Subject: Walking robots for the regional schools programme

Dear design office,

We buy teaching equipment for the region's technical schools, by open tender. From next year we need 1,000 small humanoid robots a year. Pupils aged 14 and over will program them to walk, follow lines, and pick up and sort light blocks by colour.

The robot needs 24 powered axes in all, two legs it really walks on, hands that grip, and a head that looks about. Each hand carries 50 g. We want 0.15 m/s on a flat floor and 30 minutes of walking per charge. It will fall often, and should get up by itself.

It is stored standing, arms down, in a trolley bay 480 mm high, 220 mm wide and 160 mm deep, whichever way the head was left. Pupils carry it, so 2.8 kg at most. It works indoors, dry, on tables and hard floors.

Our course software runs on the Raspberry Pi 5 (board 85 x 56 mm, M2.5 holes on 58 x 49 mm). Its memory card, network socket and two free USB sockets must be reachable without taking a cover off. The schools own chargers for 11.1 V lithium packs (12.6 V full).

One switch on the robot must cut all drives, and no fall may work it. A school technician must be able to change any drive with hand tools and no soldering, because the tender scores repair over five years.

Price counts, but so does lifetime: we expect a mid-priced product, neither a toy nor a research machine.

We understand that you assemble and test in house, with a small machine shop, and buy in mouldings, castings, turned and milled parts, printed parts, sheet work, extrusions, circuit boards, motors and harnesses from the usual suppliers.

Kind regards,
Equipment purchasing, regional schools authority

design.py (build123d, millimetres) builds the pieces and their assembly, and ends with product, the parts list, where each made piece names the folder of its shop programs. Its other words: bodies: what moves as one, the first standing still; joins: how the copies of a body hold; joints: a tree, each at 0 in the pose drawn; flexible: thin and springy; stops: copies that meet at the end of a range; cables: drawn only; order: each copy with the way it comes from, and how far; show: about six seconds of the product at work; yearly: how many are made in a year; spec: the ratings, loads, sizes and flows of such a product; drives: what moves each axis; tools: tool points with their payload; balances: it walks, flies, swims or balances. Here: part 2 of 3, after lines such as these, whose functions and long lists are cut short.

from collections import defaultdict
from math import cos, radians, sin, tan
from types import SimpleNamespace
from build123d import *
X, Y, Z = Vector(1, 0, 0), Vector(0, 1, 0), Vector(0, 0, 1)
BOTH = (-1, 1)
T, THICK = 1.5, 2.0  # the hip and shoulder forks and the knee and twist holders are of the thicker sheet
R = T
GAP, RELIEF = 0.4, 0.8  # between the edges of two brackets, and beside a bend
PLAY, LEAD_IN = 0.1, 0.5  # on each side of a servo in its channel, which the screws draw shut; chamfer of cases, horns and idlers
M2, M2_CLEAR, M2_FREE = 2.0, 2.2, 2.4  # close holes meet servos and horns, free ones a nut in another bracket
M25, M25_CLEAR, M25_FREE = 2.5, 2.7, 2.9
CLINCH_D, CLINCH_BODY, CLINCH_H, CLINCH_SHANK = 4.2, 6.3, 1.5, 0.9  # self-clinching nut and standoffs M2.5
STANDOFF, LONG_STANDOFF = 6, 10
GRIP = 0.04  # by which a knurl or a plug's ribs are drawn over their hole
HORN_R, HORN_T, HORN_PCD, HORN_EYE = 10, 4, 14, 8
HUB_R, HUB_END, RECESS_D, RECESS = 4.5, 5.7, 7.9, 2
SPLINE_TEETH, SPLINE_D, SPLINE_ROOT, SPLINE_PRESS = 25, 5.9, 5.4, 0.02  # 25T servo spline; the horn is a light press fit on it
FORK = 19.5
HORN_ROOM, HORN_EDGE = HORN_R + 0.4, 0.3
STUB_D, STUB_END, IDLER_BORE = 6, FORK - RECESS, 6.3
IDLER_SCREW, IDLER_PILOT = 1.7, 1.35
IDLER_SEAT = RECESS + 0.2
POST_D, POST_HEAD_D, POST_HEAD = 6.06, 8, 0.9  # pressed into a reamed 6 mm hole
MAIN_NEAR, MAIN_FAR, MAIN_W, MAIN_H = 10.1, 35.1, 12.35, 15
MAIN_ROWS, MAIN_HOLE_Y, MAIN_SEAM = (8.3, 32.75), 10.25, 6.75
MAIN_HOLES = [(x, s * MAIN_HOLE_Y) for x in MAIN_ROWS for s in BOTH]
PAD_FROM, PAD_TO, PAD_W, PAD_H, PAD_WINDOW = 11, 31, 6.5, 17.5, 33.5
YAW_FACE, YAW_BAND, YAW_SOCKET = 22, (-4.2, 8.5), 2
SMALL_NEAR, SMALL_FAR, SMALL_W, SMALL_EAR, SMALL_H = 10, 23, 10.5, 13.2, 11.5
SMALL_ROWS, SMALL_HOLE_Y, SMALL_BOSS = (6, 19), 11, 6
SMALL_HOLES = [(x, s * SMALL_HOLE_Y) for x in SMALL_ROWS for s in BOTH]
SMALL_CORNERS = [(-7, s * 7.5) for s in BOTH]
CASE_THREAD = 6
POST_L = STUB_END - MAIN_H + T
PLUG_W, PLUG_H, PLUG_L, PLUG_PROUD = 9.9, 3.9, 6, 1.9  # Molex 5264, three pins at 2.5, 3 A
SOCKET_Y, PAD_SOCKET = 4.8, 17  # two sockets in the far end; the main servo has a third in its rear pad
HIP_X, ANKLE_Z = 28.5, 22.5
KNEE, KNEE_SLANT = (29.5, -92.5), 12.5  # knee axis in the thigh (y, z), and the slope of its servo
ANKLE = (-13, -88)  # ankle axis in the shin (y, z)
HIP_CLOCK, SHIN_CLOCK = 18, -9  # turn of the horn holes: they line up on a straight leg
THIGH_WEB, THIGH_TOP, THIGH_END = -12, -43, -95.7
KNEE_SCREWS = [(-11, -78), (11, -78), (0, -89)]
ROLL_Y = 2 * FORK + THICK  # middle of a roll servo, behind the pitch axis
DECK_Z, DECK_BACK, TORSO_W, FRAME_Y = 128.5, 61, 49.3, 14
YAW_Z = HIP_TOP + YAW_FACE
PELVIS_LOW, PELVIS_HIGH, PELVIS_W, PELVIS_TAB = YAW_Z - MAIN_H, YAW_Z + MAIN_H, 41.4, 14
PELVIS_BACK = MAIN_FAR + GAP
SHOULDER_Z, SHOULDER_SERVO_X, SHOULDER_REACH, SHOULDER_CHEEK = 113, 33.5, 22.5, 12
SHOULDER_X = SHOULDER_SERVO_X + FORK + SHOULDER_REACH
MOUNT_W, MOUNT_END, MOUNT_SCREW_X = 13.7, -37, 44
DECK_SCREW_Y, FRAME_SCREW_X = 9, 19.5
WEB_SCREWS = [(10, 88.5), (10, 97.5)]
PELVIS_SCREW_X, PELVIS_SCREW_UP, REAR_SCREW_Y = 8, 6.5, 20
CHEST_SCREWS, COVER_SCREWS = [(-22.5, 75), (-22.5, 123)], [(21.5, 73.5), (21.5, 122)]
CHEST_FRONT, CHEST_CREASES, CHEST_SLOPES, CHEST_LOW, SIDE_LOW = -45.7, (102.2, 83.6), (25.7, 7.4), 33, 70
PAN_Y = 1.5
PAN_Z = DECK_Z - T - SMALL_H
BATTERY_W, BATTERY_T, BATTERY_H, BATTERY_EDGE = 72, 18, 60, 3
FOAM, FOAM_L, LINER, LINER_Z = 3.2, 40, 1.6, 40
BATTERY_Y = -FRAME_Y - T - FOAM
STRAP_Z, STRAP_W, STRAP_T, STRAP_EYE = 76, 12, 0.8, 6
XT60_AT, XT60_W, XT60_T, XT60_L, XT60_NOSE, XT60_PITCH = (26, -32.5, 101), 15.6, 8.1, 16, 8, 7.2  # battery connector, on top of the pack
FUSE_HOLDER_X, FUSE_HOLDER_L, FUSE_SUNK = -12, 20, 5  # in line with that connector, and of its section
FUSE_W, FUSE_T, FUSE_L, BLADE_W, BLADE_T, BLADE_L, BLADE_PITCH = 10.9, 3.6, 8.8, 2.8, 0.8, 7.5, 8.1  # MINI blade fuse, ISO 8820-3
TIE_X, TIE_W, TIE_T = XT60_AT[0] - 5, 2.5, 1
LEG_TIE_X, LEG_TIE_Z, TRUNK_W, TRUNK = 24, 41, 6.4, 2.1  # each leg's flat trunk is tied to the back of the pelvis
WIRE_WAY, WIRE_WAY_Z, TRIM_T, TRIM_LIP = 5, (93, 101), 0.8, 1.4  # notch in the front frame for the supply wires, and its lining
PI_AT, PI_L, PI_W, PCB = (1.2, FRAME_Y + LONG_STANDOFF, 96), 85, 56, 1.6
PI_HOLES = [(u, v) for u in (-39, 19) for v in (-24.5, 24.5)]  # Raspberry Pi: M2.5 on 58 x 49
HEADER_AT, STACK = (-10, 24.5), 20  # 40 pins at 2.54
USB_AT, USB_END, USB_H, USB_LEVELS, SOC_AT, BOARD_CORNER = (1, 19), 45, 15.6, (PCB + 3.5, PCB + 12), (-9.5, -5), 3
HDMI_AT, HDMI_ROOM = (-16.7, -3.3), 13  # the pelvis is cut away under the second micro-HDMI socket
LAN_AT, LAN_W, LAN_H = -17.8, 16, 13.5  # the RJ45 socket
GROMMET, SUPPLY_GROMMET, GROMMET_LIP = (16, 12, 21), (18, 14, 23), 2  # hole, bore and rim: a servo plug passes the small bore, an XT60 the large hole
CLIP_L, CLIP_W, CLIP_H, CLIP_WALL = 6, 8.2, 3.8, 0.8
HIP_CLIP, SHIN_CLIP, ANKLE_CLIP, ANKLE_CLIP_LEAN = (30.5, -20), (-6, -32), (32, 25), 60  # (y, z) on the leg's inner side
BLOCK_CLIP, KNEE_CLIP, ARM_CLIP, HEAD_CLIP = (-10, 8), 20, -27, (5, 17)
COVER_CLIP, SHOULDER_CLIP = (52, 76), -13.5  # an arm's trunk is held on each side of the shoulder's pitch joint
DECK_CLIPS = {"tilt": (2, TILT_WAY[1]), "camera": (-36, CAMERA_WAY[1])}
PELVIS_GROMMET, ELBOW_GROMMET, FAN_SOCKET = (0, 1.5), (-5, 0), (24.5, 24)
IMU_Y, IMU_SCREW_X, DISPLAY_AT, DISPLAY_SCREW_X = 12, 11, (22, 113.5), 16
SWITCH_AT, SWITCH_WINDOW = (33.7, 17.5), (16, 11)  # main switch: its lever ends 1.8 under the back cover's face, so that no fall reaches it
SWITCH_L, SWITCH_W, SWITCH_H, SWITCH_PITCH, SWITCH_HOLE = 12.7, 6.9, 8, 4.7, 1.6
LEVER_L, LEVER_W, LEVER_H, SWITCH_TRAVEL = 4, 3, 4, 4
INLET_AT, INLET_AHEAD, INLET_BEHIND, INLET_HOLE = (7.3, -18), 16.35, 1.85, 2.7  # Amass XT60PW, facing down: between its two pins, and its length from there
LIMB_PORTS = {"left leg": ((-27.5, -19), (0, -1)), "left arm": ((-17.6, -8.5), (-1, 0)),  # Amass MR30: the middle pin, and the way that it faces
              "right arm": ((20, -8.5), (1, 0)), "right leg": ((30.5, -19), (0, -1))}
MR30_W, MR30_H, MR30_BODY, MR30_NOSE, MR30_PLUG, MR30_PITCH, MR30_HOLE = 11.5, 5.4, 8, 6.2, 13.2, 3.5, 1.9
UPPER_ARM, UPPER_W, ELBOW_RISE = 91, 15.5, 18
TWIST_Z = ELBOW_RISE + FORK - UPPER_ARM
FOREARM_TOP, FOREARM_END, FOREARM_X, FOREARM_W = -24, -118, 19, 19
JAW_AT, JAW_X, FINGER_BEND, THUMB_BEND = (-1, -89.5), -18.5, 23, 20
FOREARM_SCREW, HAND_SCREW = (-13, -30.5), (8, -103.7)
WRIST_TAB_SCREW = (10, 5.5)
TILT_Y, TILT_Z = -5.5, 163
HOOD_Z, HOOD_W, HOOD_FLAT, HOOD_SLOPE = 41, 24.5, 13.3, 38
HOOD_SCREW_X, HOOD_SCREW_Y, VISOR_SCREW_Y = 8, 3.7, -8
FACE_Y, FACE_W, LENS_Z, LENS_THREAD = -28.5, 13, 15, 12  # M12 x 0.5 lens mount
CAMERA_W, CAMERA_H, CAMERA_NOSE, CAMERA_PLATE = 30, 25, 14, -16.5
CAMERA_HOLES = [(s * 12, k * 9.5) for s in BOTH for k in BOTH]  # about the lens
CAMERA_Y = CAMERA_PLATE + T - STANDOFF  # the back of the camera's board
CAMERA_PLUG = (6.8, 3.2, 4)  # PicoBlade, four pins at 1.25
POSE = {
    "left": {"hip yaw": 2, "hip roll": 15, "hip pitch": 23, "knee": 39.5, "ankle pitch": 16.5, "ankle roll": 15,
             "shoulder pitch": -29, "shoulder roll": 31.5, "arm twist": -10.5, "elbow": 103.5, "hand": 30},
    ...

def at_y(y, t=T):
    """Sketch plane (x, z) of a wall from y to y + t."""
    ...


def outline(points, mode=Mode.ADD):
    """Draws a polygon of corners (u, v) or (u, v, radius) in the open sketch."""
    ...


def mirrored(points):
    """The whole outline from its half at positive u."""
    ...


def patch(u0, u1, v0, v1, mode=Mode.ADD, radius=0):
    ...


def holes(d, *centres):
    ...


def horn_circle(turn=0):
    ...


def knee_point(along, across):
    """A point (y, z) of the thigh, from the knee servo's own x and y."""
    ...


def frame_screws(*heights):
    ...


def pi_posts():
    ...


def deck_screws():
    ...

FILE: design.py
# ---------------------------------------------------------------- turned piece and board

def make_idler_post():
    """Head under z = 0."""
    with BuildPart() as post:
        with BuildSketch(Plane.XZ):
            outline([(M2 / 2, -POST_HEAD), (POST_HEAD_D / 2, -POST_HEAD), (POST_HEAD_D / 2, 0), (POST_D / 2, 0),
                     (POST_D / 2, POST_L - HORN_EDGE), (POST_D / 2 - HORN_EDGE, POST_L), (M2 / 2, POST_L)])
        revolve(axis=Axis.Z)
    return post.part


def board_outline():
    return mirrored([(PI_L / 2, -PI_W / 2, BOARD_CORNER), (PI_L / 2, PI_W / 2, BOARD_CORNER)])


def make_expansion_board():
    with BuildPart() as board:
        with BuildSketch():
            outline(board_outline())
            holes(M25_CLEAR, *PI_HOLES)
            holes(MR30_HOLE, *[Vector(pin) + Z.cross(Vector(way)) * k * MR30_PITCH for pin, way in LIMB_PORTS.values() for k in (-1, 0, 1)])
            holes(INLET_HOLE, *[(INLET_AT[0] + s * XT60_PITCH / 2, INLET_AT[1]) for s in BOTH])
            holes(SWITCH_HOLE, *[(SWITCH_AT[0] + k * SWITCH_PITCH, SWITCH_AT[1]) for k in (-1, 0, 1)])
        extrude(amount=PCB)
    return board.part


# ---------------------------------------------------------------- bought parts

def block(x0, x1, y0, y1, z0, z1, mode=Mode.ADD):
    with Locations(((x0 + x1) / 2, (y0 + y1) / 2, (z0 + z1) / 2)):
        Box(abs(x1 - x0), abs(y1 - y0), abs(z1 - z0), mode=mode)


def rod(d, z0, z1, centres=((0, 0),), mode=Mode.ADD):
    with Locations(*[(x, y, (z0 + z1) / 2) for x, y in centres]):
        Cylinder(d / 2, abs(z1 - z0), mode=mode)


def socket_place(far, socket, level=0):
    """The mouth of a servo's bus socket, z outward: 1 and -1 lie in its far end, 0 in its rear pad."""
    return Location(Plane((far, socket * SOCKET_Y, level), x_dir=Z, z_dir=X) if socket else Plane((PAD_SOCKET, 0, -PAD_H), x_dir=Y, z_dir=-Z))


def case_openings(face, far, high, points, sockets=BOTH, level=0, stub=True):
    """A servo's bearing bore and gear room, its screw holes, its keyed bus sockets and the stub for the idler."""
    seat = face - HUB_END
    rod(2 * HUB_R + 0.6, seat - 0.3, face, mode=Mode.SUBTRACT)
    rod(8.06, seat - 5, seat, mode=Mode.SUBTRACT)
    rod(14.4, seat - 7.05, seat - 3.95, mode=Mode.SUBTRACT)
    for s in BOTH:
        rod(M2, s * high, s * (high - CASE_THREAD), points, Mode.SUBTRACT)
    with Locations(*[socket_place(far, socket, level) for socket in sockets]):
        block(-PLUG_W / 2, PLUG_W / 2, -PLUG_H / 2, PLUG_H / 2, -PLUG_L, 0, Mode.SUBTRACT)
        block(-1.5, 1.5, 0, -PLUG_H / 2 - 0.6, -PLUG_L, 0, Mode.SUBTRACT)
    if stub:
        rod(STUB_D, -high, -STUB_END)
        rod(M2, -STUB_END, CASE_THREAD - STUB_END, mode=Mode.SUBTRACT)


def case_body(draw, high):
    with BuildPart() as body:
        with BuildSketch():
            draw()
        extrude(amount=high, both=True)
        chamfer(body.edges().group_by(Axis.Z)[0] + body.edges().group_by(Axis.Z)[-1], LEAD_IN)
    return body.part


def main_outline(inset=0.0):
    near, far, wide, c = inset - MAIN_NEAR, MAIN_FAR - inset, MAIN_W - inset, 2.2
    outline([(near, c - wide), (near + c, -wide), (far, -wide, 1.5), (far, wide, 1.5), (near + c, wide), (near, wide - c)])


def seams(draw, heights):
    """The grooves where a case's three sections meet."""
    for z in heights:
        with BuildSketch(Plane.XY.offset(z - 0.1)) as groove:
            patch(-20, 40, -20, 20)
            with BuildSketch(mode=Mode.SUBTRACT):
                draw(0.2)
        extrude(groove.sketch, amount=0.2, mode=Mode.SUBTRACT)


def make_main_servo():
    with BuildPart() as case:
        add(case_body(main_outline, MAIN_H))
        seams(main_outline, (-MAIN_SEAM - 3, MAIN_SEAM))
        with BuildSketch():
            patch(PAD_FROM, PAD_TO, -PAD_W, PAD_W, radius=1)
        extrude(amount=PAD_H, both=True)
        case_openings(FORK, MAIN_FAR, MAIN_H, MAIN_HOLES, sockets=(-1, 0, 1))
    return case.part


def yaw_section(z0, z1):
    with BuildPart() as whole:
        add(case_body(main_outline, MAIN_H))
        rod(13, MAIN_H, YAW_FACE - HORN_T - 0.3)
        case_openings(YAW_FACE, MAIN_FAR, MAIN_H, MAIN_HOLES, level=YAW_SOCKET, stub=False)
        block(-20, 40, -20, 20, z0, z1, Mode.INTERSECT)
    return whole.part


def make_yaw_servo():
    """The gear cover, which carries the output."""
    return yaw_section(YAW_BAND[1], YAW_FACE)


def make_yaw_servo_middle():
    return yaw_section(*YAW_BAND)


def make_yaw_servo_cap():
    return yaw_section(-MAIN_H, YAW_BAND[0])


def small_outline(inset=0.0):
    near, far, wide, ear = inset - SMALL_NEAR, SMALL_FAR - inset, SMALL_W - inset, SMALL_EAR - inset
    half = [(near, wide, 1.5), (SMALL_ROWS[0] - 4, wide), (SMALL_ROWS[0] - 2, ear, 1), (far, ear, 2)]
    outline([*half, *[(p[0], -p[1], *p[2:]) for p in reversed(half)]])


def make_small_servo():
    """Two of the case's own screws lie sunk beside the horn."""
    sunk, case_screw = SMALL_H - 1.6, make_screw(M2, 1, 3.6, 1.4)
    with BuildPart() as case:
        add(case_body(small_outline, SMALL_H))
        seams(small_outline, (-SMALL_H + 2, SMALL_H - 4))
        rod(2 * SMALL_BOSS, HORN_T + 0.3 - FORK, FORK - HORN_T - 0.3)
        case_openings(FORK, SMALL_FAR, SMALL_H, SMALL_HOLES)
        rod(M2, -SMALL_H, CASE_THREAD - SMALL_H, SMALL_CORNERS, Mode.SUBTRACT)
        rod(4.2, sunk, SMALL_H, SMALL_CORNERS, Mode.SUBTRACT)
        with Locations(*[(x, y, sunk) for x, y in SMALL_CORNERS]):
            add(case_screw)
    return case.part


def spline(press):
    """Corners of the 25-tooth spline."""
    step = 180 / SPLINE_TEETH
    return [(r * cos(radians(k * step)), r * sin(radians(k * step))) for k in range(2 * SPLINE_TEETH) for r in [((SPLINE_D, SPLINE_ROOT)[k % 2] - press) / 2]]


def make_servo_output():
    """Output gear, journal and spline, whose teeth run out toward its end; the horn's face lies at z = 0."""
    end, root = -RECESS - 0.1, SPLINE_ROOT / 2 - 0.1
    with BuildPart() as output:
        with BuildSketch(Plane.XY.offset(-HUB_END)):
            outline(spline(0))
        extrude(amount=HUB_END + end)
        with BuildSketch(Plane.XZ):
            outline([(root, end), (root + 1, end), (root + 1, end - 1)])
        revolve(axis=Axis.Z, mode=Mode.SUBTRACT)
        rod(14, -HUB_END - 7, -HUB_END - 4)
        rod(8, -HUB_END - 4, -HUB_END)
        rod(M2, -RECESS, -RECESS - 6, mode=Mode.SUBTRACT)
    return output.part


def make_horn():
    """The servo's own disc; its face lies at z = 0."""
    c, eye, mouth = LEAD_IN, RECESS_D / 2, SPLINE_D / 2 + 0.1
    with BuildPart() as horn:
        with BuildSketch(Plane.XZ):
            outline([(0, -RECESS), (eye, -RECESS), (eye, 0), (HORN_R - c, 0), (HORN_R, -c), (HORN_R, HORN_EDGE - HORN_T), (HORN_R - HORN_EDGE, -HORN_T),
                     (HUB_R, -HORN_T), (HUB_R, HORN_EDGE - HUB_END), (HUB_R - HORN_EDGE, -HUB_END), (mouth, -HUB_END), (mouth - c, c - HUB_END), (0, c - HUB_END)])
        revolve(axis=Axis.Z)
        with BuildSketch():
            outline(spline(SPLINE_PRESS))
        extrude(amount=-HUB_END, mode=Mode.SUBTRACT)
        with Locations(*horn_circle()):
            Hole(M2 / 2)
    return horn.part


def make_idler():
    """The servo's own rear disc; its face lies at z = 0."""
    c, eye, bore = LEAD_IN, HORN_EYE / 2, IDLER_BORE / 2
    with BuildPart() as idler:
        with BuildSketch(Plane.XZ):
            outline([(eye, 0), (HORN_R - c, 0), (HORN_R, -c), (HORN_R, -HORN_T), (bore + HORN_EDGE, -HORN_T), (bore, HORN_EDGE - HORN_T), (bore, -IDLER_SEAT), (eye, -IDLER_SEAT)])
        revolve(axis=Axis.Z)
        with Locations(*horn_circle()):
            Hole(IDLER_PILOT / 2)
    return idler.part


def make_plug():
    """Keyed three-pin plug; the socket's mouth lies at z = 0."""
    with BuildPart() as plug:
        wide, high = (PLUG_W + GRIP) / 2, (PLUG_H + GRIP) / 2
        block(-wide, wide, -high, high, -PLUG_L, PLUG_PROUD)
        block(-1.4, 1.4, 0, -PLUG_H / 2 - 0.5, -PLUG_L, PLUG_PROUD)
    return plug.part


def make_screw(d, length, head_d, head_h, washer=0.0):
    """Pan head with a cross recess; washer is the diameter of a captive one."""
    with BuildPart() as screw:
        with BuildSketch(Plane.XZ):
            under = [(washer / 2, 0), (washer / 2, 0.5), (head_d / 2, 0.5)] if washer else [(head_d / 2, 0)]
            outline([(0, -length), (d * 0.38, -length), (d / 2, d * 0.12 - length), (d / 2, 0), *under,
                     (head_d / 2, head_h * 0.5), (head_d * 0.42, head_h * 0.82), (head_d * 0.3, head_h), (0, head_h)])
        revolve(axis=Axis.Z)
        for a, b in ((d * 0.5, d * 0.11), (d * 0.11, d * 0.5)):
            block(-a, a, -b, b, head_h * 0.45, head_h, Mode.SUBTRACT)
    return screw.part


def make_socket_screw(d, length):
    with BuildPart() as screw:
        rod(d, -length, 0)
        rod(1.9 * d, 0, d)
        with BuildSketch(Plane.XY.offset(d)):
            RegularPolygon(0.375 * d, 6, major_radius=False)
        extrude(amount=-d / 2, mode=Mode.SUBTRACT)
    return screw.part


def make_clinch_nut(thread, body, height, shank, depth):
    """Its body stands on the sheet at z = 0."""
    with BuildPart() as nut:
        rod(body, 0, height)
        rod(shank, -depth, 0)
        Hole(thread / 2)
    return nut.part


def make_clinch_standoff(length):
    with BuildPart() as standoff:
        rod(CLINCH_D, 0, length)
        Hole(M25 / 2)
    return standoff.part


def make_hex_standoff():
    with BuildPart() as standoff:
        with BuildSketch():
            RegularPolygon(2.5, 6, major_radius=False)
        extrude(amount=STACK)
        rod(M25, -6, 0)
        rod(M25, STACK - 6, STACK, mode=Mode.SUBTRACT)
    return standoff.part


def make_computer():
    with BuildPart() as pi:
        with BuildSketch():
            RectangleRounded(PI_L, PI_W, BOARD_CORNER)
            holes(M25_CLEAR, *PI_HOLES)
        extrude(amount=PCB)
        with Locations(SOC_AT):
            block(-8.5, 8.5, -8.5, 8.5, PCB, PCB + 2)
        with Locations(HEADER_AT):
            block(-25.4, 25.4, -2.5, 2.5, PCB, PCB + 2.5)
        with Locations(FAN_SOCKET):
            block(-1.5, 1.5, -3, 3, PCB, PCB + 4.5)
        for u, w in ((-31.3, 4.5), *[(u, 3.3) for u in HDMI_AT]):  # power and display sockets
            block(u - w, u + w, -PI_W / 2 - 0.5, -21.5, PCB, PCB + 3.2)
        block(-PI_L / 2 - 1.5, -30, -6, 6, -1.4, 0)  # memory card in its slot
    return pi.part

def make_computer_ports():
    with BuildPart() as ports:
        block(USB_END - 21.3, USB_END, LAN_AT - LAN_W / 2, LAN_AT + LAN_W / 2, PCB, PCB + LAN_H)
        with Locations((0, LAN_AT, PCB)):  # RJ45, 11.9 x 6.9, with the way for its latch
            block(USB_END - 14, USB_END, -5.95, 5.95, 4.6, 11.5, Mode.SUBTRACT)
            block(USB_END - 14, USB_END, -3.1, 3.1, 1.5, 4.6, Mode.SUBTRACT)
        for v in USB_AT:
            block(USB_END - 17.3, USB_END, v - 7, v + 7, PCB, PCB + USB_H)
            for w in USB_LEVELS:
                block(USB_END - 9, USB_END, v - 6, v + 6, w - 2.25, w + 2.25, Mode.SUBTRACT)  # USB-A, 12 x 4.5
        block(USB_END - 17, PI_L / 2, -25, 25, PCB, PCB + 0.3)
    return ports.part


def make_usb_plug(grip):
    """Along x, from the socket's mouth."""
    with BuildPart() as plug:
        block(-9, 0, -6, 6, -2.25 - GRIP / 2, 2.25 + GRIP / 2)
        block(0, grip, -7, 7, -3.2, 3.2)
    return plug.part


def make_cooler():
    """Finned sink with a blower; it lies on the processor at z = 0."""
    with BuildPart() as cooler:
        block(-24, 24, -14, 14, 0, 1.5)
        for k in range(6):
            block(-24 + k * 3.4, -22.8 + k * 3.4, -14, 14, 1.5, 9)
        block(-4, 24, -14, 14, 1.5, 9)
        rod(22, 3, 9, [(10, 0)], Mode.SUBTRACT)
        rod(10, 3, 8.5, [(10, 0)])
        with Locations((10, 0, 5.7)), PolarLocations(7.4, 13):
            Box(5.4, 0.6, 5, rotation=(0, 0, 20))
    return cooler.part


def make_header():
    """The computer's pins stand in it, and are not drawn"""
    with BuildPart() as header:
        block(-25.4, 25.4, -2.5, 2.5, 0, STACK - 2.5)
    return header.part


def make_battery():
    """Stands on z = 0, its back at y = 0."""
    with BuildPart() as pack:
        block(-BATTERY_W / 2, BATTERY_W / 2, -BATTERY_T, 0, 0, BATTERY_H)
        fillet(pack.edges(), BATTERY_EDGE)
    return pack.part


def make_foam_pad(width, length, thickness):
    with BuildPart() as pad:
        block(-width / 2, width / 2, -length / 2, length / 2, 0, thickness)
    return pad.part


def make_strap():
    """Each end goes in at one slot of the frame and out at the next, and closes on itself."""
    half, front, back, t = BATTERY_W / 2, BATTERY_Y - BATTERY_T, -FRAME_Y, STRAP_T
    eye = half - STRAP_EYE
    with BuildPart() as strap:
        with BuildSketch():
            outline(mirrored([(half + t, front - t, BATTERY_EDGE + t), (half + t, back + t, t)]))
            outline(mirrored([(half, front, BATTERY_EDGE), (half, back - T - t), (eye, back - T - t, t), (eye, back + 2 * t)]), Mode.SUBTRACT)
            for s in BOTH:
                patch(s * (eye + t), s * half, back - T, back, Mode.SUBTRACT)
        extrude(amount=STRAP_W / 2, both=True)
    return strap.part


def make_edge_trim():
    """Lines the notch for the supply wires; the sheet lies from y = 0 to T."""
    low, high = WIRE_WAY_Z
    with BuildPart() as trim:
        for y, t, lip in ((-TRIM_T, TRIM_T, TRIM_LIP), (0, T, 0), (T, TRIM_T, TRIM_LIP)):
            with BuildSketch(at_y(y, t)):
                outline(mirrored([(WIRE_WAY + lip, high), (WIRE_WAY + lip, low - lip, 2 + lip)]))
                outline(mirrored([(WIRE_WAY - TRIM_T, high), (WIRE_WAY - TRIM_T, low + TRIM_T, 2 - TRIM_T)]), Mode.SUBTRACT)
            extrude(amount=t)
    return trim.part


def make_grommet(diameters):
    """The sheet that it sits in lies from z = 0 to T."""
    hole, bore, rim = (d / 2 for d in diameters)
    with BuildPart() as grommet:
        with BuildSketch(Plane.XZ):
            outline([(bore, -GROMMET_LIP, 0.4), (rim, -GROMMET_LIP, 0.8), (rim, 0), (hole, 0), (hole, T), (rim, T), (rim, T + GROMMET_LIP, 0.8), (bore, T + GROMMET_LIP, 0.4)])
        revolve(axis=Axis.Z)
    return grommet.part


def make_lead_clip():
    """Sticks on z = 0; the lead runs along x and goes in past the lip."""
    half, inner, roof = CLIP_W / 2, CLIP_W / 2 - CLIP_WALL, CLIP_H - CLIP_WALL
    with BuildPart() as clip:
        with BuildSketch(Plane.YZ):
            outline([(-half, 0), (half, 0), (half, CLIP_WALL), (-inner, CLIP_WALL), (-inner, roof, 0.5), (inner - 0.5, roof), (inner, 1.8), (half, 1.8), (inner, CLIP_H, 0.8), (-half, CLIP_H, 1.2)])
        extrude(amount=CLIP_L / 2, both=True)
    return clip.part


def keyed_section(width, thickness, inset=0.0):
    """Of a power connector: bevelled along one edge, so that it mates one way only."""
    wide, thick, bevel = width / 2 - inset, thickness / 2 - inset, 0.3 * thickness
    with BuildSketch(Plane.YZ) as section:
        outline([(-wide, thick), (-wide, -thick), (wide - bevel, -thick), (wide, bevel - thick), (wide, thick - bevel), (wide - bevel, thick)])
    return section.sketch


def make_xt60_plug():
    with BuildPart() as plug:
        extrude(keyed_section(XT60_W, XT60_T), amount=XT60_L - XT60_NOSE)
        extrude(keyed_section(XT60_W, XT60_T, 0.8 - GRIP / 2), amount=-XT60_NOSE)
    return plug.part


def make_xt60_socket(length):
    """Its mouth lies at x = 0; the pins are not drawn"""
    with BuildPart() as socket:
        extrude(keyed_section(XT60_W, XT60_T), amount=-length)
        extrude(keyed_section(XT60_W, XT60_T, 0.8), amount=-XT60_NOSE - 0.5, mode=Mode.SUBTRACT)
    return socket.part


def make_fuse_holder():
    """Both wires leave it at x = 0; the fuse goes in at its other end."""
    floor = FUSE_SUNK - FUSE_HOLDER_L
    with BuildPart() as holder:
        with BuildSketch(Plane.YZ):
            RectangleRounded(XT60_W, XT60_T, 1)
        extrude(amount=-FUSE_HOLDER_L)
        block(-FUSE_HOLDER_L, floor, -FUSE_W / 2 - 0.2, FUSE_W / 2 + 0.2, -FUSE_T / 2 - 0.2, FUSE_T / 2 + 0.2, Mode.SUBTRACT)
        with Locations(*[(floor, s * BLADE_PITCH / 2) for s in BOTH]):
            block(0, BLADE_L + 0.5, -BLADE_W / 2, BLADE_W / 2, (GRIP - BLADE_T) / 2, (BLADE_T - GRIP) / 2, Mode.SUBTRACT)
    return holder.part


def make_fuse():
    """Its blades begin at x = 0."""
    with BuildPart() as fuse:
        block(-FUSE_L, 0, -FUSE_W / 2, FUSE_W / 2, -FUSE_T / 2, FUSE_T / 2)
        with Locations(*[(0, s * BLADE_PITCH / 2) for s in BOTH]):
            block(0, BLADE_L, -BLADE_W / 2, BLADE_W / 2, -BLADE_T / 2, BLADE_T / 2)
    return fuse.part


def make_limb_socket():
    """Its nose begins at x = 0; the pins in the board are not drawn"""
    with BuildPart() as socket:
        extrude(keyed_section(MR30_W, MR30_H), amount=-MR30_BODY - 1.5)
        extrude(keyed_section(MR30_W, MR30_H, 0.6 - GRIP / 2), amount=MR30_NOSE)
    return socket.part


def make_limb_plug():
    with BuildPart() as plug:
        extrude(keyed_section(MR30_W, MR30_H), amount=MR30_PLUG)
        extrude(keyed_section(MR30_W, MR30_H, 0.6), amount=MR30_NOSE + 0.5, mode=Mode.SUBTRACT)
    return plug.part


def make_cable_tie(width, height):
    """Drawn tight round a bundle of this section, which runs along x."""
    with BuildPart() as tie:
        with BuildSketch(Plane.YZ):
            RectangleRounded(width + 2 * TIE_T, height + 2 * TIE_T, TIE_T)
            Rectangle(width, height, mode=Mode.SUBTRACT)
        extrude(amount=TIE_W / 2, both=True)
        block(-2.3, 2.3, -2.3, 2.3, height / 2 + 0.5, height / 2 + 4)
    return tie.part


def make_switch():
    """A steel frame folded round its base, which stands on the board at z = 0."""
    with BuildPart() as body:
        block(0.2 - SWITCH_L / 2, SWITCH_L / 2 - 0.2, 0.2 - SWITCH_W / 2, SWITCH_W / 2 - 0.2, 0, SWITCH_H)
        block(-SWITCH_L / 2, SWITCH_L / 2, -SWITCH_W / 2, SWITCH_W / 2, 0.8, SWITCH_H)
        with Locations((0, 0, SWITCH_H)):
            Box(LEVER_L + SWITCH_TRAVEL + 0.2, LEVER_W + 0.2, 2, mode=Mode.SUBTRACT)
        with Locations(*[(k * SWITCH_PITCH, 0) for k in (-1, 0, 1)]):
            block(-0.6, 0.6, -0.2, 0.2, -3.2, 0)
    return body.part


def make_switch_lever():
    """At the -x end of its travel, which is on."""
    with BuildPart() as lever:
        with Locations((-SWITCH_TRAVEL / 2, 0)):
            block(-LEVER_L / 2, LEVER_L / 2, -LEVER_W / 2, LEVER_W / 2, SWITCH_H - 0.95, SWITCH_H + LEVER_H)
    return lever.part


def make_imu():
    with BuildPart() as imu:
        block(-IMU_SCREW_X - 3, IMU_SCREW_X + 3, -8, 8, 0, PCB)
        block(-7.5, 7.5, -8, 8, PCB, 4.5)
        rod(M25_CLEAR, 0, PCB, [(s * IMU_SCREW_X, 0) for s in BOTH], Mode.SUBTRACT)
    return imu.part


def make_display():
    """Its board lies on the standoffs at z = 0, its digits flush with the cover."""
    with BuildPart() as display:
        block(-11.5, 11.5, -5, 5, -STANDOFF, PCB + 1)
        block(-DISPLAY_SCREW_X - 3, DISPLAY_SCREW_X + 3, -3, 3, 0, PCB)
        rod(M25_CLEAR, 0, PCB, [(s * DISPLAY_SCREW_X, 0) for s in BOTH], Mode.SUBTRACT)
    return display.part


def make_camera():
    """Board with its lens holder, and the socket for its lead at the top of its back; the holder's face is z = 0."""
    back, top, (wide, thick, deep) = FACE_Y - GAP - CAMERA_Y, CAMERA_H / 2, CAMERA_PLUG
    with BuildPart() as camera:
        with BuildSketch(Plane.XY.offset(back)):
            RectangleRounded(CAMERA_W, CAMERA_H, 2)
            holes(M25_CLEAR, *CAMERA_HOLES)
        extrude(amount=PCB)
        block(-8, 8, -8, 8, back + PCB, back + PCB + 3)
        rod(CAMERA_NOSE, back + PCB, 0)
        rod(LENS_THREAD, -6, 0, mode=Mode.SUBTRACT)
        block(-wide / 2 - 0.5, wide / 2 + 0.5, top - deep - 1, top, back - thick - 0.6, back)
        block(-wide / 2, wide / 2, top - deep, top, back - thick - 0.2, back - 0.2, Mode.SUBTRACT)
    return camera.part


def make_camera_plug():
    """The socket's mouth lies at z = 0."""
    wide, thick, deep = CAMERA_PLUG
    with BuildPart() as plug:
        block(-(wide + GRIP) / 2, (wide + GRIP) / 2, -thick / 2, thick / 2, -deep, 1)
    return plug.part


def make_lens():
    """It is turned to focus; the holder's face is z = 0."""
    with BuildPart() as lens:
        with BuildSketch(Plane.XZ):
            outline([(0, -5.5), (LENS_THREAD / 2, -5.5), (LENS_THREAD / 2, 5), (7, 5), (8.5, 5.5), (8.5, 10, 1.5), (6.2, 12), (5.6, 11.4),
                     (5.6, 11), (6.2, 11), (6.2, 10), (4.5, 10), (4, 9), (3, 9), (2.5, 8), (1.5, 8), (1.2, 6), (0, 6)])
        revolve(axis=Axis.Z)
    return lens.part


def make_lens_ring():
    """Locks the focus against the holder's face."""
    with BuildPart() as ring:
        rod(16, 0, 4)
        Hole(LENS_THREAD / 2)
        with Locations((0, 0, 2.2)), PolarLocations(8, 24):
            Box(0.6, 0.8, 3, mode=Mode.SUBTRACT)
    return ring.part


def make_lens_glass():
    with BuildPart() as glass:
        with BuildSketch(Plane.XZ):
            with BuildLine():
                Polyline((0, 13), (0, 10), (6.2, 10), (6.2, 11), (5.6, 11), (5.6, 11.4))
                RadiusArc((5.6, 11.4), (0, 13), -10.6)
            make_face()
        revolve(axis=Axis.Z)
    return glass.part


# ---------------------------------------------------------------- skeleton

SIDES = {"left": 1, "right": -1}
STRAIGHT_HIP, STRAIGHT_ANKLE = 17.7, 8.4  # how far thigh and shin webs lean on a straight leg
# The ranges are the controller's. The hip's forward end is where the thigh nears the chest, and the ankle's toe-down end where its roll servo
# meets the shin. Some limits are coupled. With the legs side by side, the sum of both hip yaws stays between -12 and 27 degrees: beyond these
# the thighs meet, or the feet and roll servos. The knee bends past 94 degrees only as in a squat, with hip and ankle bent too.
# A raised thigh rolls 15 degrees outward and 12 inward at most, and the last 10 degrees of toe-down need an ankle that is rolled 12 at most.
# The elbow's last 3 degrees need an arm that is twisted 30 at most.
RANGES = {
    "hip yaw": (-45, 45), "hip roll": (-15, 45), "hip pitch": (STRAIGHT_HIP - 30, STRAIGHT_HIP + 95),
    "knee": (STRAIGHT_HIP + STRAIGHT_ANKLE, STRAIGHT_HIP + STRAIGHT_ANKLE + 125),
    "ankle pitch": (STRAIGHT_ANKLE - 55, STRAIGHT_ANKLE + 70), "ankle roll": (-30, 30),
    "shoulder pitch": (-120, 120), "shoulder roll": (0, 160), "arm twist": (-90, 90), "elbow": (0, 110), "hand": (-28, 42),
    "pan": (-90, 90), "tilt": (-45, 45),
}
FOLLOWING_YAW, SQUAT = -25, {"hip pitch": 80, "ankle pitch": 66}


def chains(side):
    """Each limb from the torso out: joint, the link that it moves, its place in the link before, its axis."""
    if side == "head":
        return [[("pan", "neck", (0, PAN_Y, TILT_Z), Z), ("tilt", "shell", (0, TILT_Y, 0), X)]]
    s = SIDES[side]
    return [[("hip yaw", "hip fork", (s * HIP_X, 0, 0), s * Z), ("hip roll", "hip block", (0, 0, 0), -s * Y), ("hip pitch", "thigh", (0, 0, 0), -X),
             ("knee", "shin", (0, *KNEE), X), ("ankle pitch", "ankle block", (0, *ANKLE), -X), ("ankle roll", "foot", (0, 0, 0), s * Y)],
            [("shoulder pitch", "shoulder", (s * SHOULDER_X, 0, SHOULDER_Z), -X), ("shoulder roll", "upper arm", (0, 0, 0), -s * Y),
             ("arm twist", "elbow block", (0, 0, -UPPER_ARM), -s * Z), ("elbow", "forearm", (0, 0, 0), -X), ("hand", "jaw", (s * JAW_AT[0], 0, JAW_AT[1]), s * Y)]]


def point(at, p):
    return (at * Pos(Vector(p))).position


def direction(at, v):
    return point(at, v) - at.position


def coupled(side, joint):
    """The joints that must move first, so that this one has its whole range."""
    other = "right" if side == "left" else "left"
    first = {"hip yaw": [(other, "hip yaw", FOLLOWING_YAW)], "knee": [(side, *item) for item in SQUAT.items()]}.get(joint)
    return {"after": {f"{limb} {name}": angle - POSE[limb][name] for limb, name, angle in first}} if first else {}


def skeleton(hip_z):
    link, joints = {"torso": Pos(0, 0, hip_z)}, []
    for side, angles in POSE.items():
        for chain in chains(side):
            on = "torso"
            for joint, name, place, axis in chain:
                at, moves = link[on] * Pos(place), f"{side} {name}"
                link[moves] = at * Location((0, 0, 0), axis, angles[joint])
                joints.append({"name": f"{side} {joint}", "type": "hinge", "on": on, "moves": moves, "at": at.position, "axis": direction(at, axis),
                               "range": [round(end - angles[joint], 1) for end in RANGES[joint]], **coupled(side, joint)})
                on = moves
    return link, joints


LINK, JOINTS = skeleton(ANKLE_Z - skeleton(0)[0]["left foot"].position.Z)


# ---------------------------------------------------------------- assembly, step by step

places, bodies, joins, stops, drives, order, servos = defaultdict(list), {name: [] for name in LINK}, [], [], [], [], {}
benches = [order]  # the last one is the group that is being built

# Servo kinds: pieces of the case, output, half thickness, horn face, far end, level of the sockets, N m moving and at stall, degrees a second.
# The brackets bear a stalled servo: 3.4 N m puts about 100 MPa into the forks and thighs, half of the sheet's yield.
# The small servo moves at three quarters of its stall torque, like the main one
MAIN = SimpleNamespace(cases=["Main servo"], output="Main servo output", high=MAIN_H, face=FORK, far=MAIN_FAR, level=0, rated=2.5, peak=3.4, speed=330)
YAW = SimpleNamespace(cases=["Yaw servo", "Yaw servo cap", "Yaw servo middle"], output="Yaw servo output",
                      high=MAIN_H, face=YAW_FACE, far=MAIN_FAR, level=YAW_SOCKET, rated=2.5, peak=3.4, speed=315)
SMALL = SimpleNamespace(cases=["Small servo"], output="Small servo output", high=SMALL_H, face=FORK, far=SMALL_FAR, level=0, rated=0.9, peak=1.2, speed=300)
FLIP, ABOUT = Rot(180, 0, 0), Rot(0, 0, 180)


def frame(body, origin, z, x=None):
    """A place on a link, by the directions of its z and x there."""
    return LINK[body] * Location(Plane(origin, x_dir=x, z_dir=z))


def copy(piece, body, at):
    places[piece].append(at)
    bodies[body].append(name := f"{piece}-{len(places[piece])}")
    return name


def step(names, way=None, travel=0, then=()):
    """`then` are the further moves that lead out from among what is there."""
    moves = {"path": [way * travel, *then]} if then else {"from": way, "travel": travel} if travel else {}
    benches[-1].append({"put": names, **moves})


def put(piece, body, way=None, travel=0, at=Pos(), then=()):
    """Puts a piece on its link; it comes from `way`, a direction of that link."""
    name = copy(piece, body, LINK[body] * at)
    step([name], travel and direction(LINK[body], way), travel, [direction(LINK[body], move) for move in then])
    return name


def begin_group():
    benches.append([])


def put_group(name, body, way, travel, then=()):
    """Ends the group that was built aside, and puts it in."""
    steps = benches.pop()
    benches[-1].append({"group": name, "steps": steps})
    step([f"@{name}"], direction(LINK[body], way), travel, [direction(LINK[body], move) for move in then])


def clinch(sheet, body, way, points, piece="Clinch nut", at=Pos(), then=()):
    """Presses nuts or standoffs into the anodised bracket `sheet`; they stand on its points and look toward `way`."""
    nuts = [copy(piece, body, LINK[body] * at * Location(Plane(p, z_dir=way))) for p in points]
    step(nuts, direction(LINK[body] * at, way), 3, [direction(LINK[body] * at, move) for move in then])
    joins.extend([nut, sheet, "press"] for nut in nuts)


def clip(on, body, origin, way, along):
    """Sticks a lead clip on the copy `on`."""
    joins.append([put("Lead clip", body, way, 5, Location(Plane(origin, x_dir=along, z_dir=way))), on, "glue"])


def tie(piece, at, *around, how="tied"):
    """Draws a tie or a strap tight round copies of the torso."""
    name = copy(piece, "torso", LINK["torso"] * at)
    benches[-1].append({"put": [name], "in_place": how})
    joins.extend([name, other, "tie"] for other in around)


def screws(piece, body, at, points, travel=7, then=()):
    """One step of screws whose heads bear on the xy plane of `at`. Those that go into metal take medium thread locker."""
    step([copy(piece, body, at * Pos(p)) for p in points], direction(at, Z), travel, [direction(LINK[body], move) for move in then])


def screws_on(piece, body, way, points):
    """The same at points of a link, driven from `way`."""
    step([copy(piece, body, frame(body, p, way)) for p in points], direction(LINK[body], way), 7)


def servo(joint, kind, body, origin, axis, along, turned, holes_along, way, travel):
    """Puts a servo on `body`. Its output belongs to `turned`, where the horn's holes lie toward holes_along."""
    case = frame(body, origin, axis, along)
    out = Location(Plane(case.position, x_dir=direction(LINK[turned], holes_along), z_dir=direction(case, Z)))
    parts, output = [copy(piece, body, case) for piece in kind.cases], copy(kind.output, turned, out * Pos(0, 0, kind.face))
    servos[joint] = SimpleNamespace(name=parts[0], sockets=parts[-1], output=output, kind=kind, body=body, turned=turned, case=case, out=out, plugs=[])
    drives.append({"joint": joint, "by": [parts[0], output], "rated": kind.rated, "peak": kind.peak, "speed": kind.speed, "brake": False})
    step([*parts, output], direction(LINK[body], way), travel)
    return servos[joint]


def plug_in(joint, socket, then=()):
    """Pushes a plug of the harness into a servo; it holds by its ribs and pulls out by hand"""
    unit = servos[joint]
    unit.plugs.append(at := LINK[unit.body].inverse() * unit.case * socket_place(unit.kind.far, socket, unit.kind.level))
    joins.append([put("Servo plug", unit.body, direction(at, Z), PLUG_L + 1, at, then), unit.sockets, "press"])


def face_of(at, side, height):
    """The horn side (1) or the idler side (-1) of a servo, z outward."""
    return (at if side > 0 else at * FLIP) * Pos(0, 0, height)


def case_screws(unit, side, points, sheet=T):
    screws("Screw M2x6", unit.body, face_of(unit.case, side, unit.kind.high + sheet), points)


def fit_horn(unit):
    at = face_of(unit.out, 1, unit.kind.face)
    step([horn := copy("Horn", unit.turned, at)], direction(at, Z), 8)
    joins.append([horn, unit.output, "press"])
    screws("Centre screw", unit.turned, at * Pos(0, 0, -RECESS), [(0, 0)])


def fit_idler(unit, out=None):
    at = face_of(out or unit.out, -1, FORK)
    step([copy("Idler", unit.turned, at)], direction(at, Z), 6)
    screws("Centre screw", unit.body, at * Pos(0, 0, -RECESS), [(0, 0)])


def horn_screws(unit, sheet=T):
    screws("Screw M2x5", unit.turned, face_of(unit.out, 1, unit.kind.face + sheet), horn_circle())


def fork_screws(unit, open_toward=None, sheet=T):
    """Screws a fork to horn and idler; a cheek that ends at the axis leaves out the hole toward open_toward."""
    for side, piece in ((1, "Screw M2x5"), (-1, "Idler screw")):
        at = face_of(unit.out, side, FORK + sheet)
        screws(piece, unit.turned, at, [p for p in horn_circle() if not open_toward or direction(at, p).dot(direction(LINK[unit.turned], open_toward)) < HORN_PCD / 3])


def leaning(angle):
    """Back, raised by so many degrees."""
    return Vector(0, cos(radians(angle)), sin(radians(angle)))


def begin_frame(piece, s, side_screws):
    """Begins the group of a torso frame, with the nuts in its deck and side flanges."""
    begin_group()
    name = put(piece, "torso")
    clinch(name, "torso", -Z, [(k * FRAME_SCREW_X, s * DECK_SCREW_Y, DECK_Z - 2 * T) for k in BOTH])
    for k in BOTH:
        clinch(name, "torso", -k * X, [(k * (TORSO_W - 2 * T), y, z) for y, z in side_screws])
    return name


def build_torso():
    body = "torso"
    upper_screws, lower_screws = ([(s * PELVIS_SCREW_X, z + PELVIS_SCREW_UP) for s in BOTH] for z in (PELVIS_HIGH + T, PELVIS_LOW))
    pelvis = put("Pelvis top", body)
    clinch(pelvis, body, Y, [(x, T - FRAME_Y, z) for x, z in upper_screws])
    clinch(pelvis, body, -Z, [(s * PELVIS_SCREW_X, REAR_SCREW_Y, PELVIS_HIGH) for s in BOTH])
    put("Supply grommet", body, Z, 8, Pos(*PELVIS_GROMMET, PELVIS_HIGH))  # it comes on the supply lead, whose plug goes through the bare hole first
    for side, s in SIDES.items():
        unit = servo(f"{side} hip yaw", YAW, body, (s * HIP_X, 0, YAW_Z), -Z, Y, f"{side} hip fork", X + Y, -Z, 40)
        case_screws(unit, -1, MAIN_HOLES)
    begin_group()
    plate, imu_z = put("Pelvis bottom", body), PELVIS_LOW - T + STANDOFF
    clinch(plate, body, Y, [(x, T - FRAME_Y, z) for x, z in lower_screws])
    clinch(plate, body, Z, [(s * IMU_SCREW_X, IMU_Y, PELVIS_LOW - T) for s in BOTH], "Clinch standoff")
    put("Inertial unit", body, Z, 10, Pos(0, IMU_Y, imu_z))
    screws_on("Screw M2.5x5", body, Z, [(s * IMU_SCREW_X, IMU_Y, imu_z + PCB) for s in BOTH])
    put_group("pelvis bottom", body, -Z, 20)
    for side in SIDES:
        case_screws(servos[f"{side} hip yaw"], 1, MAIN_HOLES)
        fit_horn(servos[f"{side} hip yaw"])
    front_frame = begin_frame("Front frame", -1, CHEST_SCREWS)
    joins.append([put("Edge trim", body, Z, 12, Pos(0, -FRAME_Y - T, 0)), front_frame, "glue"])
    socket, holder = put("Supply socket", body, -Y, 20, Pos(XT60_AT)), put("Fuse holder", body, -Y, 20, FUSE_HOLDER)
    for s, held in zip(BOTH, (holder, socket)):
        tie("Cable tie", Pos(s * TIE_X, XT60_AT[1], XT60_AT[2] + T / 2), held, front_frame)
    # The fuse holds by its blades and pulls out by hand
    joins.append([put("Main fuse", body, -X, BLADE_L + FUSE_SUNK + 1, FUSE_HOLDER * Pos(FUSE_SUNK - FUSE_HOLDER_L, 0, 0)), holder, "press"])
    put_group("front frame", body, -Y, 20)  # the supply wires are laid now, while the torso is open
    screws_on("Screw M2x5", body, -Y, [(x, -FRAME_Y - T, z) for x, z in upper_screws + lower_screws])
    for side, s in SIDES.items():
        at = Pos(s * SHOULDER_SERVO_X, 0, SHOULDER_Z) * (Pos() if s > 0 else ABOUT)
        begin_group()
        web = put("Shoulder web", body, at=at)
        for k in BOTH:
            clinch(web, body, -k * Y, [(s * x, k * (FRAME_Y - T), z) for x, z in WEB_SCREWS])
        unit = servo(f"{side} shoulder pitch", MAIN, body, at.position, s * X, -Z, f"{side} shoulder", Z, s * X, 10)
        case_screws(unit, -1, MAIN_HOLES)
        begin_group()
        clinch(put("Shoulder mount", body, at=at), body, -Z, [(s * MOUNT_SCREW_X, k * DECK_SCREW_Y, DECK_Z - 2 * T) for k in BOTH])
        put_group(f"{side} shoulder mount", body, s * X, 15)
        case_screws(unit, 1, MAIN_HOLES)
        fit_horn(unit)
        plug_in(f"{side} shoulder pitch", s)
        put_group(f"{side} shoulder drive", body, Y, 30)
    screws_on("Screw M2x5", body, -Y, [(x, -FRAME_Y - T, z) for x, z in frame_screws()])
    carrier = begin_frame("Board carrier", 1, COVER_SCREWS)
    clinch(carrier, body, Y, [(x, FRAME_Y, z) for x, z in pi_posts()], "Long standoff")
    put_group("board carrier", body, Y, 30)
    screws_on("Screw M2x5", body, Y, [(x, FRAME_Y + T, z) for x, z in frame_screws()])
    screws_on("Screw M2x5", body, Z, [(s * PELVIS_SCREW_X, REAR_SCREW_Y, PELVIS_HIGH + 2 * T) for s in BOTH])
    begin_group()
    deck = put("Deck", body)
    clip(deck, body, (*DECK_CLIPS["tilt"], DECK_Z - T), -Z, X)
    unit = servo("head pan", SMALL, body, (0, PAN_Y, PAN_Z), Z, -Y, "head neck", X, -Z, 12)
    case_screws(unit, 1, SMALL_HOLES)
    fit_horn(unit)
    put_group("deck", body, Z, 35)
    screws_on("Screw M2x5", body, Z, [(x, y, DECK_Z) for x, y in deck_screws()])
    plug_in("head pan", 1)
    return SimpleNamespace(pelvis=plate, front_frame=front_frame, socket=socket, deck=deck)


PI = Location(Plane(PI_AT, x_dir=-X, z_dir=Y))
BOARD = PI * Pos(0, 0, PCB + STACK)
LIMB_SOCKETS = {name: BOARD * Location(Plane((*pin, PCB + MR30_H / 2), x_dir=Vector(way), z_dir=Z)) * Pos(MR30_BODY, 0, 0) for name, (pin, way) in LIMB_PORTS.items()}
BATTERY = Pos(0, BATTERY_Y, PELVIS_LOW + T + LINER)
INLET = BOARD * Location(Plane((*INLET_AT, PCB + XT60_T / 2), x_dir=-Y, z_dir=Z)) * Pos(INLET_AHEAD, 0, 0)
SWITCH = BOARD * Pos(*SWITCH_AT, PCB)
FUSE_HOLDER = Pos(FUSE_HOLDER_X, *XT60_AT[1:])
LEG_TIE_Y = PELVIS_BACK + R + (T + TRUNK) / 2
LENS = Location(Plane((0, FACE_Y - GAP, LENS_Z), x_dir=X, z_dir=-Y))
CAMERA_SOCKET = Pos(0, CAMERA_Y + CAMERA_PLUG[1] / 2 + 0.2, LENS_Z + CAMERA_H / 2)


def build_electronics(torso):
    body = "torso"
    begin_group()
    computer, ports = (copy(piece, body, LINK[body] * PI) for piece in ("Computer", "Computer ports"))
    step([computer, ports])
    joins.append([ports, computer, "solder"])
    joins.append([put("Cooler", body, Y, 12, PI * Pos(*SOC_AT, PCB + 2)), computer, "glue"])  # by its thermal tape
    put_group("computer", body, Y, 4, [-1.5 * Z, 30 * Y])  # under the deck's clip
    for piece, level in zip(("Gamepad receiver", "USB plug"), USB_LEVELS):  # they hold by the sockets' springs and pull out by hand
        joins.append([put(piece, body, -X, 14, PI * Pos(USB_END, USB_AT[0], level)), ports, "press"])
    screws("Hexagon standoff", body, LINK[body] * PI * Pos(0, 0, PCB), PI_HOLES, 8)
    begin_group()
    board = put("Expansion board", body, at=BOARD)
    joins.append([put("Stacking header", body, -Y, 8, PI * Pos(*HEADER_AT, PCB + 2.5)), board, "solder"])
    sockets = [put("Limb socket", body, Y, 8, at) for at in LIMB_SOCKETS.values()]
    inlet, at, bodies["switch lever"] = put("Inlet socket", body, Y, 8, INLET), LINK[body] * SWITCH, []
    switch, lever = copy("Main switch", body, at), copy("Main switch lever", "switch lever", at)
    step([switch, lever], Y, 8)
    JOINTS.append({"name": "main switch", "type": "slide", "on": body, "moves": "switch lever", "at": point(at, (0, 0, SWITCH_H)), "axis": direction(at, X),
                   "range": [0, SWITCH_TRAVEL], "holds_by": [switch, lever]})
    stops.extend({"joint": "main switch", "at": end, "between": [lever, switch]} for end in (0, SWITCH_TRAVEL))
    joins.extend([part, board, "solder"] for part in (*sockets, inlet, switch))
    put_group("expansion board", body, Y, 20)
    screws("Screw M2.5x5", body, LINK[body] * BOARD * Pos(0, 0, PCB), PI_HOLES)
    for socket, at in zip(sockets, LIMB_SOCKETS.values()):  # the plugs hold by their contacts and pull out by hand
        joins.append([put("Limb plug", body, direction(at, X), MR30_NOSE + 1, at, [20 * Y]), socket, "press"])
    joins.append([put("Inlet plug", body, -Z, XT60_NOSE + 1, INLET, [20 * Y]), inlet, "press"])
    for s in BOTH:
        tie("Lead tie", Location(Plane((s * LEG_TIE_X, LEG_TIE_Y, LEG_TIE_Z), x_dir=Z, z_dir=Y)), torso.pelvis)
    clip(torso.deck, body, (*DECK_CLIPS["camera"], DECK_Z - T), -Z, X)
    begin_group()
    cover, (x, z) = put("Back cover", body), DISPLAY_AT
    clinch(cover, body, -Y, [(x + s * DISPLAY_SCREW_X, DECK_BACK, z) for s in BOTH], "Clinch standoff")
    put("Voltage display", body, -Y, 8, Location(Plane((x, DECK_BACK - STANDOFF, z), x_dir=X, z_dir=-Y)))
    screws_on("Screw M2.5x5", body, -Y, [(x + s * DISPLAY_SCREW_X, DECK_BACK - STANDOFF - PCB, z) for s in BOTH])
    put_group("back cover", body, Y, 50)
    for s in BOTH:
        screws_on("Screw M2x5", body, s * X, [(s * TORSO_W, y, z) for y, z in COVER_SCREWS])
        clip(cover, body, (s * TORSO_W, *COVER_CLIP), s * X, s * Z)

def build_chest(torso):
    """The pack goes in last. The chest's four screws give the way to it and to the main fuse."""
    body, front_frame = "torso", torso.front_frame
    for s in BOTH:
        joins.append([put("Foam pad", body, -Y, 5, Location(Plane((s * 21, -FRAME_Y - T, 58), x_dir=X, z_dir=-Y))), front_frame, "glue"])
    joins.append([put("Foam liner", body, Z, 5, Location(Plane((0, -28, PELVIS_LOW + T), x_dir=Y, z_dir=Z))), front_frame, "glue"])
    begin_group()
    battery = put("Battery", body, at=BATTERY)
    for s in BOTH:  # between the pack and the frame's screw heads
        joins.append([put("Foam liner", body, Y, 5, BATTERY * Location(Plane((s * 7.5, 0, BATTERY_H / 2), x_dir=X, z_dir=Y))), battery, "glue"])
    put_group("battery", body, -Y, 30)
    tie("Battery strap", Pos(0, 0, STRAP_Z), battery, front_frame, how="threaded")  # it closes by hook and loop
    joins.append([put("Battery plug", body, X, XT60_NOSE + 1, Pos(XT60_AT)), torso.socket, "press"])  # it holds by its contacts and pulls out by hand
    begin_group()
    chest, lean = put("Chest", body), radians(CHEST_SLOPES[1])
    inside = (0, CHEST_FRONT + T / cos(lean) + (CHEST_CREASES[1] - LINER_Z) * tan(lean), LINER_Z)
    joins.append([put("Foam liner", body, Y, 5, Location(Plane(inside, x_dir=leaning(CHEST_SLOPES[1] + 90), z_dir=leaning(CHEST_SLOPES[1])))), chest, "glue"])
    put_group("chest", body, -Y, 35)
    for s in BOTH:
        screws_on("Screw M2x5", body, s * X, [(s * TORSO_W, y, z) for y, z in CHEST_SCREWS])


def build_block(side, name, fork, sheet, channel, far, holes_along):
    """Builds a hip or an ankle block into its fork: roll servo behind, pitch servo between the cheeks. Their far ends point to `far`."""
    body, s = f"{side} {name} block", SIDES[side]
    at = Pos() if far.Z > 0 else Rot(0, 180, 0)
    begin_group()
    put("Block back", body, at=at)
    roll = servo(f"{side} {name} roll", MAIN, body, (0, ROLL_Y, 0), -Y, far, fork, X, Y, 10)
    case_screws(roll, 1, MAIN_HOLES)
    fit_horn(roll)
    place, along = (HIP_CLIP, Z) if name == "hip" else (ANKLE_CLIP, leaning(ANKLE_CLIP_LEAN))
    clip(roll.name, body, (-s * MAIN_W, *place), -s * X, s * along)
    put_group(f"{side} {name} roll drive", body, Y, 25)
    # The 1.5 mm key reaches the horn's screws through the holes of the front cheek.
    screws("Socket screw", fork, face_of(roll.out, 1, FORK + sheet), horn_circle(), 20, [45 * far])
    pitch = servo(f"{side} {name} pitch", MAIN, body, (0, 0, 0), s * X, far, channel, holes_along, far, 50)
    axle = SimpleNamespace(body=body, turned=fork, out=frame(fork, (0, 0, 0), Y, X))
    begin_group()
    front = put("Block front", body, at=at)
    joins.append([put("Idler post", body, Y, 6, Location(Plane((0, T - MAIN_H, 0), z_dir=-Y))), front, "press"])
    fit_idler(axle)
    put_group(f"{side} {name} front", body, far, 50)
    for k in BOTH:
        case_screws(pitch, k, MAIN_HOLES, T + PLAY)
    screws("Idler screw", fork, face_of(axle.out, -1, FORK + sheet), horn_circle())
    clip(pitch.name, body, Vector(s * BLOCK_CLIP[0], BLOCK_CLIP[1]) + far * MAIN_FAR, far, Y)
    fit_horn(pitch)
    fit_idler(pitch)
    return pitch


def build_leg(side):
    """The lower leg hangs in the thigh by the three knee screws; with them out, the knee's plug lies open."""
    s, (fork, thigh, shin, foot) = SIDES[side], (f"{side} {name}" for name in ("hip fork", "thigh", "shin", "foot"))
    put("Hip fork", fork, -Z, 15)
    horn_screws(servos[f"{side} hip yaw"], THICK)
    hip = build_block(side, "hip", fork, THICK, thigh, -Z, leaning(HIP_CLOCK))
    put("Thigh", thigh, -Z, 50)
    fork_screws(hip, leaning(HIP_CLOCK + 90))
    begin_group()
    clinch(put("Knee holder", thigh), thigh, Y, [(x, THIGH_WEB + T + THICK, z) for x, z in KNEE_SCREWS], "Knee nut")
    along = -leaning(-KNEE_SLANT)
    knee = servo(f"{side} knee", MAIN, thigh, (0, *KNEE), s * X, along, shin, leaning(SHIN_CLOCK), -along, 45)
    for k in BOTH:
        case_screws(knee, k, MAIN_HOLES, THICK + PLAY)
    fit_horn(knee)
    fit_idler(knee)
    clip(knee.name, thigh, (0, *knee_point(KNEE_CLIP, MAIN_W)), leaning(90 - KNEE_SLANT), along)
    begin_group()
    clip(put("Shin", shin), shin, (-s * FORK, *SHIN_CLIP), s * X, s * Y)
    put_group(shin, shin, -Z, 30)
    fork_screws(knee)
    begin_group()
    put(f"{side.capitalize()} foot", foot)
    ankle = build_block(side, "ankle", foot, T, shin, Z, leaning(SHIN_CLOCK))
    plug_in(f"{side} ankle roll", -s)
    plug_in(f"{side} ankle pitch", s)  # its plug goes in under the block back, and up between the two servos
    put_group(foot, shin, -Z, 50)
    fork_screws(ankle)
    plug_in(f"{side} knee", -s)
    put_group(f"{side} lower leg", thigh, Y, 45)
    screws_on("Knee screw", thigh, -Y, [(x, THIGH_WEB, z) for x, z in KNEE_SCREWS])
    for joint in ("hip pitch", "hip roll", "hip yaw"):
        plug_in(f"{side} {joint}", s)


def build_arm(side):
    """The harness hangs out under the back cover. It is laid down the back of the finished arm, and its last plug goes through the elbow's grommet."""
    s, (shoulder, upper, elbow, forearm, jaw) = SIDES[side], (f"{side} {name}" for name in ("shoulder", "upper arm", "elbow block", "forearm", "jaw"))
    at = Pos() if s > 0 else ABOUT
    cheeks = put("Shoulder fork", shoulder, s * X, 10, at)
    horn_screws(servos[f"{side} shoulder pitch"], THICK)
    begin_group()
    put("Twist holder", upper)
    twist = servo(f"{side} arm twist", SMALL, upper, (0, 0, TWIST_Z), -Z, Y, elbow, X + Y, -Z, 10)
    case_screws(twist, -1, SMALL_HOLES[:2] + SMALL_CORNERS, THICK)
    screws("Screw M2x5", upper, face_of(twist.case, -1, SMALL_H), SMALL_HOLES[2:])
    roll = servo(f"{side} shoulder roll", MAIN, upper, (0, 0, 0), -Y, -Z, shoulder, X, -Y, 30)
    case_screws(roll, -1, MAIN_HOLES, THICK)
    put("Upper arm", upper, -Y, 45)
    case_screws(roll, 1, MAIN_HOLES)
    case_screws(twist, 1, SMALL_HOLES, T + PLAY)
    fit_horn(twist)
    fit_horn(roll)
    fit_idler(roll)
    clip(roll.name, upper, (0, PAD_H, ARM_CLIP), Y, X)
    put("Elbow bracket", elbow, -Z, 10)
    horn_screws(twist)
    bend = servo(f"{side} elbow", SMALL, elbow, (0, 0, 0), s * X, Y, forearm, Z, -Z, 15)
    for k in BOTH:
        case_screws(bend, k, [(x, k * s * SMALL_HOLE_Y) for x in SMALL_ROWS], T + PLAY)
    fit_horn(bend)
    fit_idler(bend)
    begin_group()
    clinch(put("Hand holder", forearm, at=at), forearm, -X, [(FOREARM_X - 2 * T, k * HAND_SCREW[0], HAND_SCREW[1]) for k in BOTH], at=at)
    hand = servo(f"{side} hand", SMALL, forearm, (s * JAW_AT[0], 0, JAW_AT[1]), -Y, Z, jaw, Z, -s * X, 15)
    for k in BOTH:
        case_screws(hand, k, [(x, -k * s * SMALL_HOLE_Y) for x in SMALL_ROWS], T + PLAY)
    begin_group()
    clinch(put("Forearm", forearm, at=at), forearm, -Z, [(WRIST_TAB_SCREW[0], k * WRIST_TAB_SCREW[1], FOREARM_TOP - T) for k in BOTH], at=at, then=[-35 * X])
    put_group(f"{side} forearm channel", forearm, s * X, 40)
    screws_on("Screw M2x5", forearm, s * X, [(s * FOREARM_X, k * HAND_SCREW[0], HAND_SCREW[1]) for k in BOTH])
    fit_horn(hand)
    fit_idler(hand)
    put("Jaw", jaw, -s * X, 30, at)
    fork_screws(hand)
    begin_group()
    fork = put("Elbow fork", forearm, at=at)
    for k in BOTH:
        clinch(fork, forearm, -k * Y, [(FOREARM_SCREW[0], k * (FOREARM_W - 2 * T), FOREARM_SCREW[1])], at=at)
    put("Grommet", forearm, Z, 8, at * Pos(*ELBOW_GROMMET, FOREARM_TOP))
    put_group(f"{side} elbow fork", forearm, Z, 15)
    screws_on("Screw M2x5", forearm, Z, [(s * WRIST_TAB_SCREW[0], k * WRIST_TAB_SCREW[1], FOREARM_TOP + T) for k in BOTH])
    for k in BOTH:
        screws_on("Screw M2x5", forearm, k * Y, [(s * FOREARM_SCREW[0], k * FOREARM_W, FOREARM_SCREW[1])])
    put_group(forearm, forearm, -Z, 30)
    fork_screws(bend)
    put_group(f"{side} arm", shoulder, s * X, 30)
    fork_screws(roll, sheet=THICK)
    clip(cheeks, shoulder, (s * SHOULDER_CLIP, FORK + THICK, 0), Y, s * Z)
    for joint, socket in (("shoulder roll", 0), ("arm twist", s), ("elbow", s), ("elbow", -s)):
        plug_in(f"{side} {joint}", socket)
    plug_in(f"{side} hand", s, [-30 * s * X])


def build_head():
    neck, head = "head neck", "head shell"
    put("Neck fork", neck, Z, 10, Pos(0, TILT_Y, 0))
    horn_screws(servos["head pan"])
    begin_group()
    clinch(put("Head frame", head), head, -Z, [(s * HOOD_SCREW_X, HOOD_SCREW_Y, HOOD_Z - 2 * T) for s in BOTH])
    tilt = servo("head tilt", SMALL, head, (0, 0, 0), X, Z, neck, Z, -Z, 25)
    for k in BOTH:
        case_screws(tilt, k, SMALL_HOLES, T + PLAY)
        clip(tilt.name, head, (k * HEAD_CLIP[0], SMALL_EAR, HEAD_CLIP[1]), Y, Z)
    fit_horn(tilt)
    fit_idler(tilt)
    put_group("tilt drive", head, Z, 25)
    fork_screws(tilt)
    plug_in("head tilt", -1)
    put("Hood", head, Z, 45)
    screws_on("Hood screw", head, Z, [(s * HOOD_SCREW_X, HOOD_SCREW_Y, HOOD_Z) for s in BOTH])
    begin_group()
    bracket, posts = put("Camera bracket", head), [(x, LENS_Z + z) for x, z in CAMERA_HOLES]
    clinch(bracket, head, -Z, [(s * HOOD_SCREW_X, VISOR_SCREW_Y, HOOD_Z - 3 * T) for s in BOTH])
    clinch(bracket, head, -Y, [(x, CAMERA_PLATE + T, z) for x, z in posts], "Clinch standoff")
    camera = put("Camera", head, -Y, 10, LENS)
    screws_on("Camera screw", head, -Y, [(x, CAMERA_Y - PCB, z) for x, z in posts])
    joins.append([put("Camera plug", head, Z, 5, CAMERA_SOCKET), camera, "press"])  # it holds by its ribs and pulls out by hand
    put("Face plate", head, -Y, 25)
    begin_group()
    step([copy(piece, head, LINK[head] * LENS) for piece in ("Lens", "Lens glass")])
    put("Lens ring", head, Y, 11, LENS)
    put_group("lens", head, -Y, 8)
    put_group("face", head, -Y, 30)
    put("Visor", head, Z, 10)
    screws_on("Visor screw", head, Z, [(s * HOOD_SCREW_X, VISOR_SCREW_Y, HOOD_Z + T) for s in BOTH])


# All leads are on their ports before the back cover goes on; the arms would hide the covers' screws.
torso = build_torso()
for side in SIDES:
    build_leg(side)
build_head()
build_electronics(torso)
build_chest(torso)
for side in SIDES:
    build_arm(side)

# ---------------------------------------------------------------- wiring

# Thickness of the flat leads of 0.14, 0.35 and 0.5 mm2, of the last in a braided sleeve, of the 2.5 mm2 PTFE supply wires, and of the camera's lead
FINE, LEAD, BRANCH, SLEEVED, WIRE, USB_LEAD = 1.0, 1.3, 1.6, 2.1, 2.8, 2.2
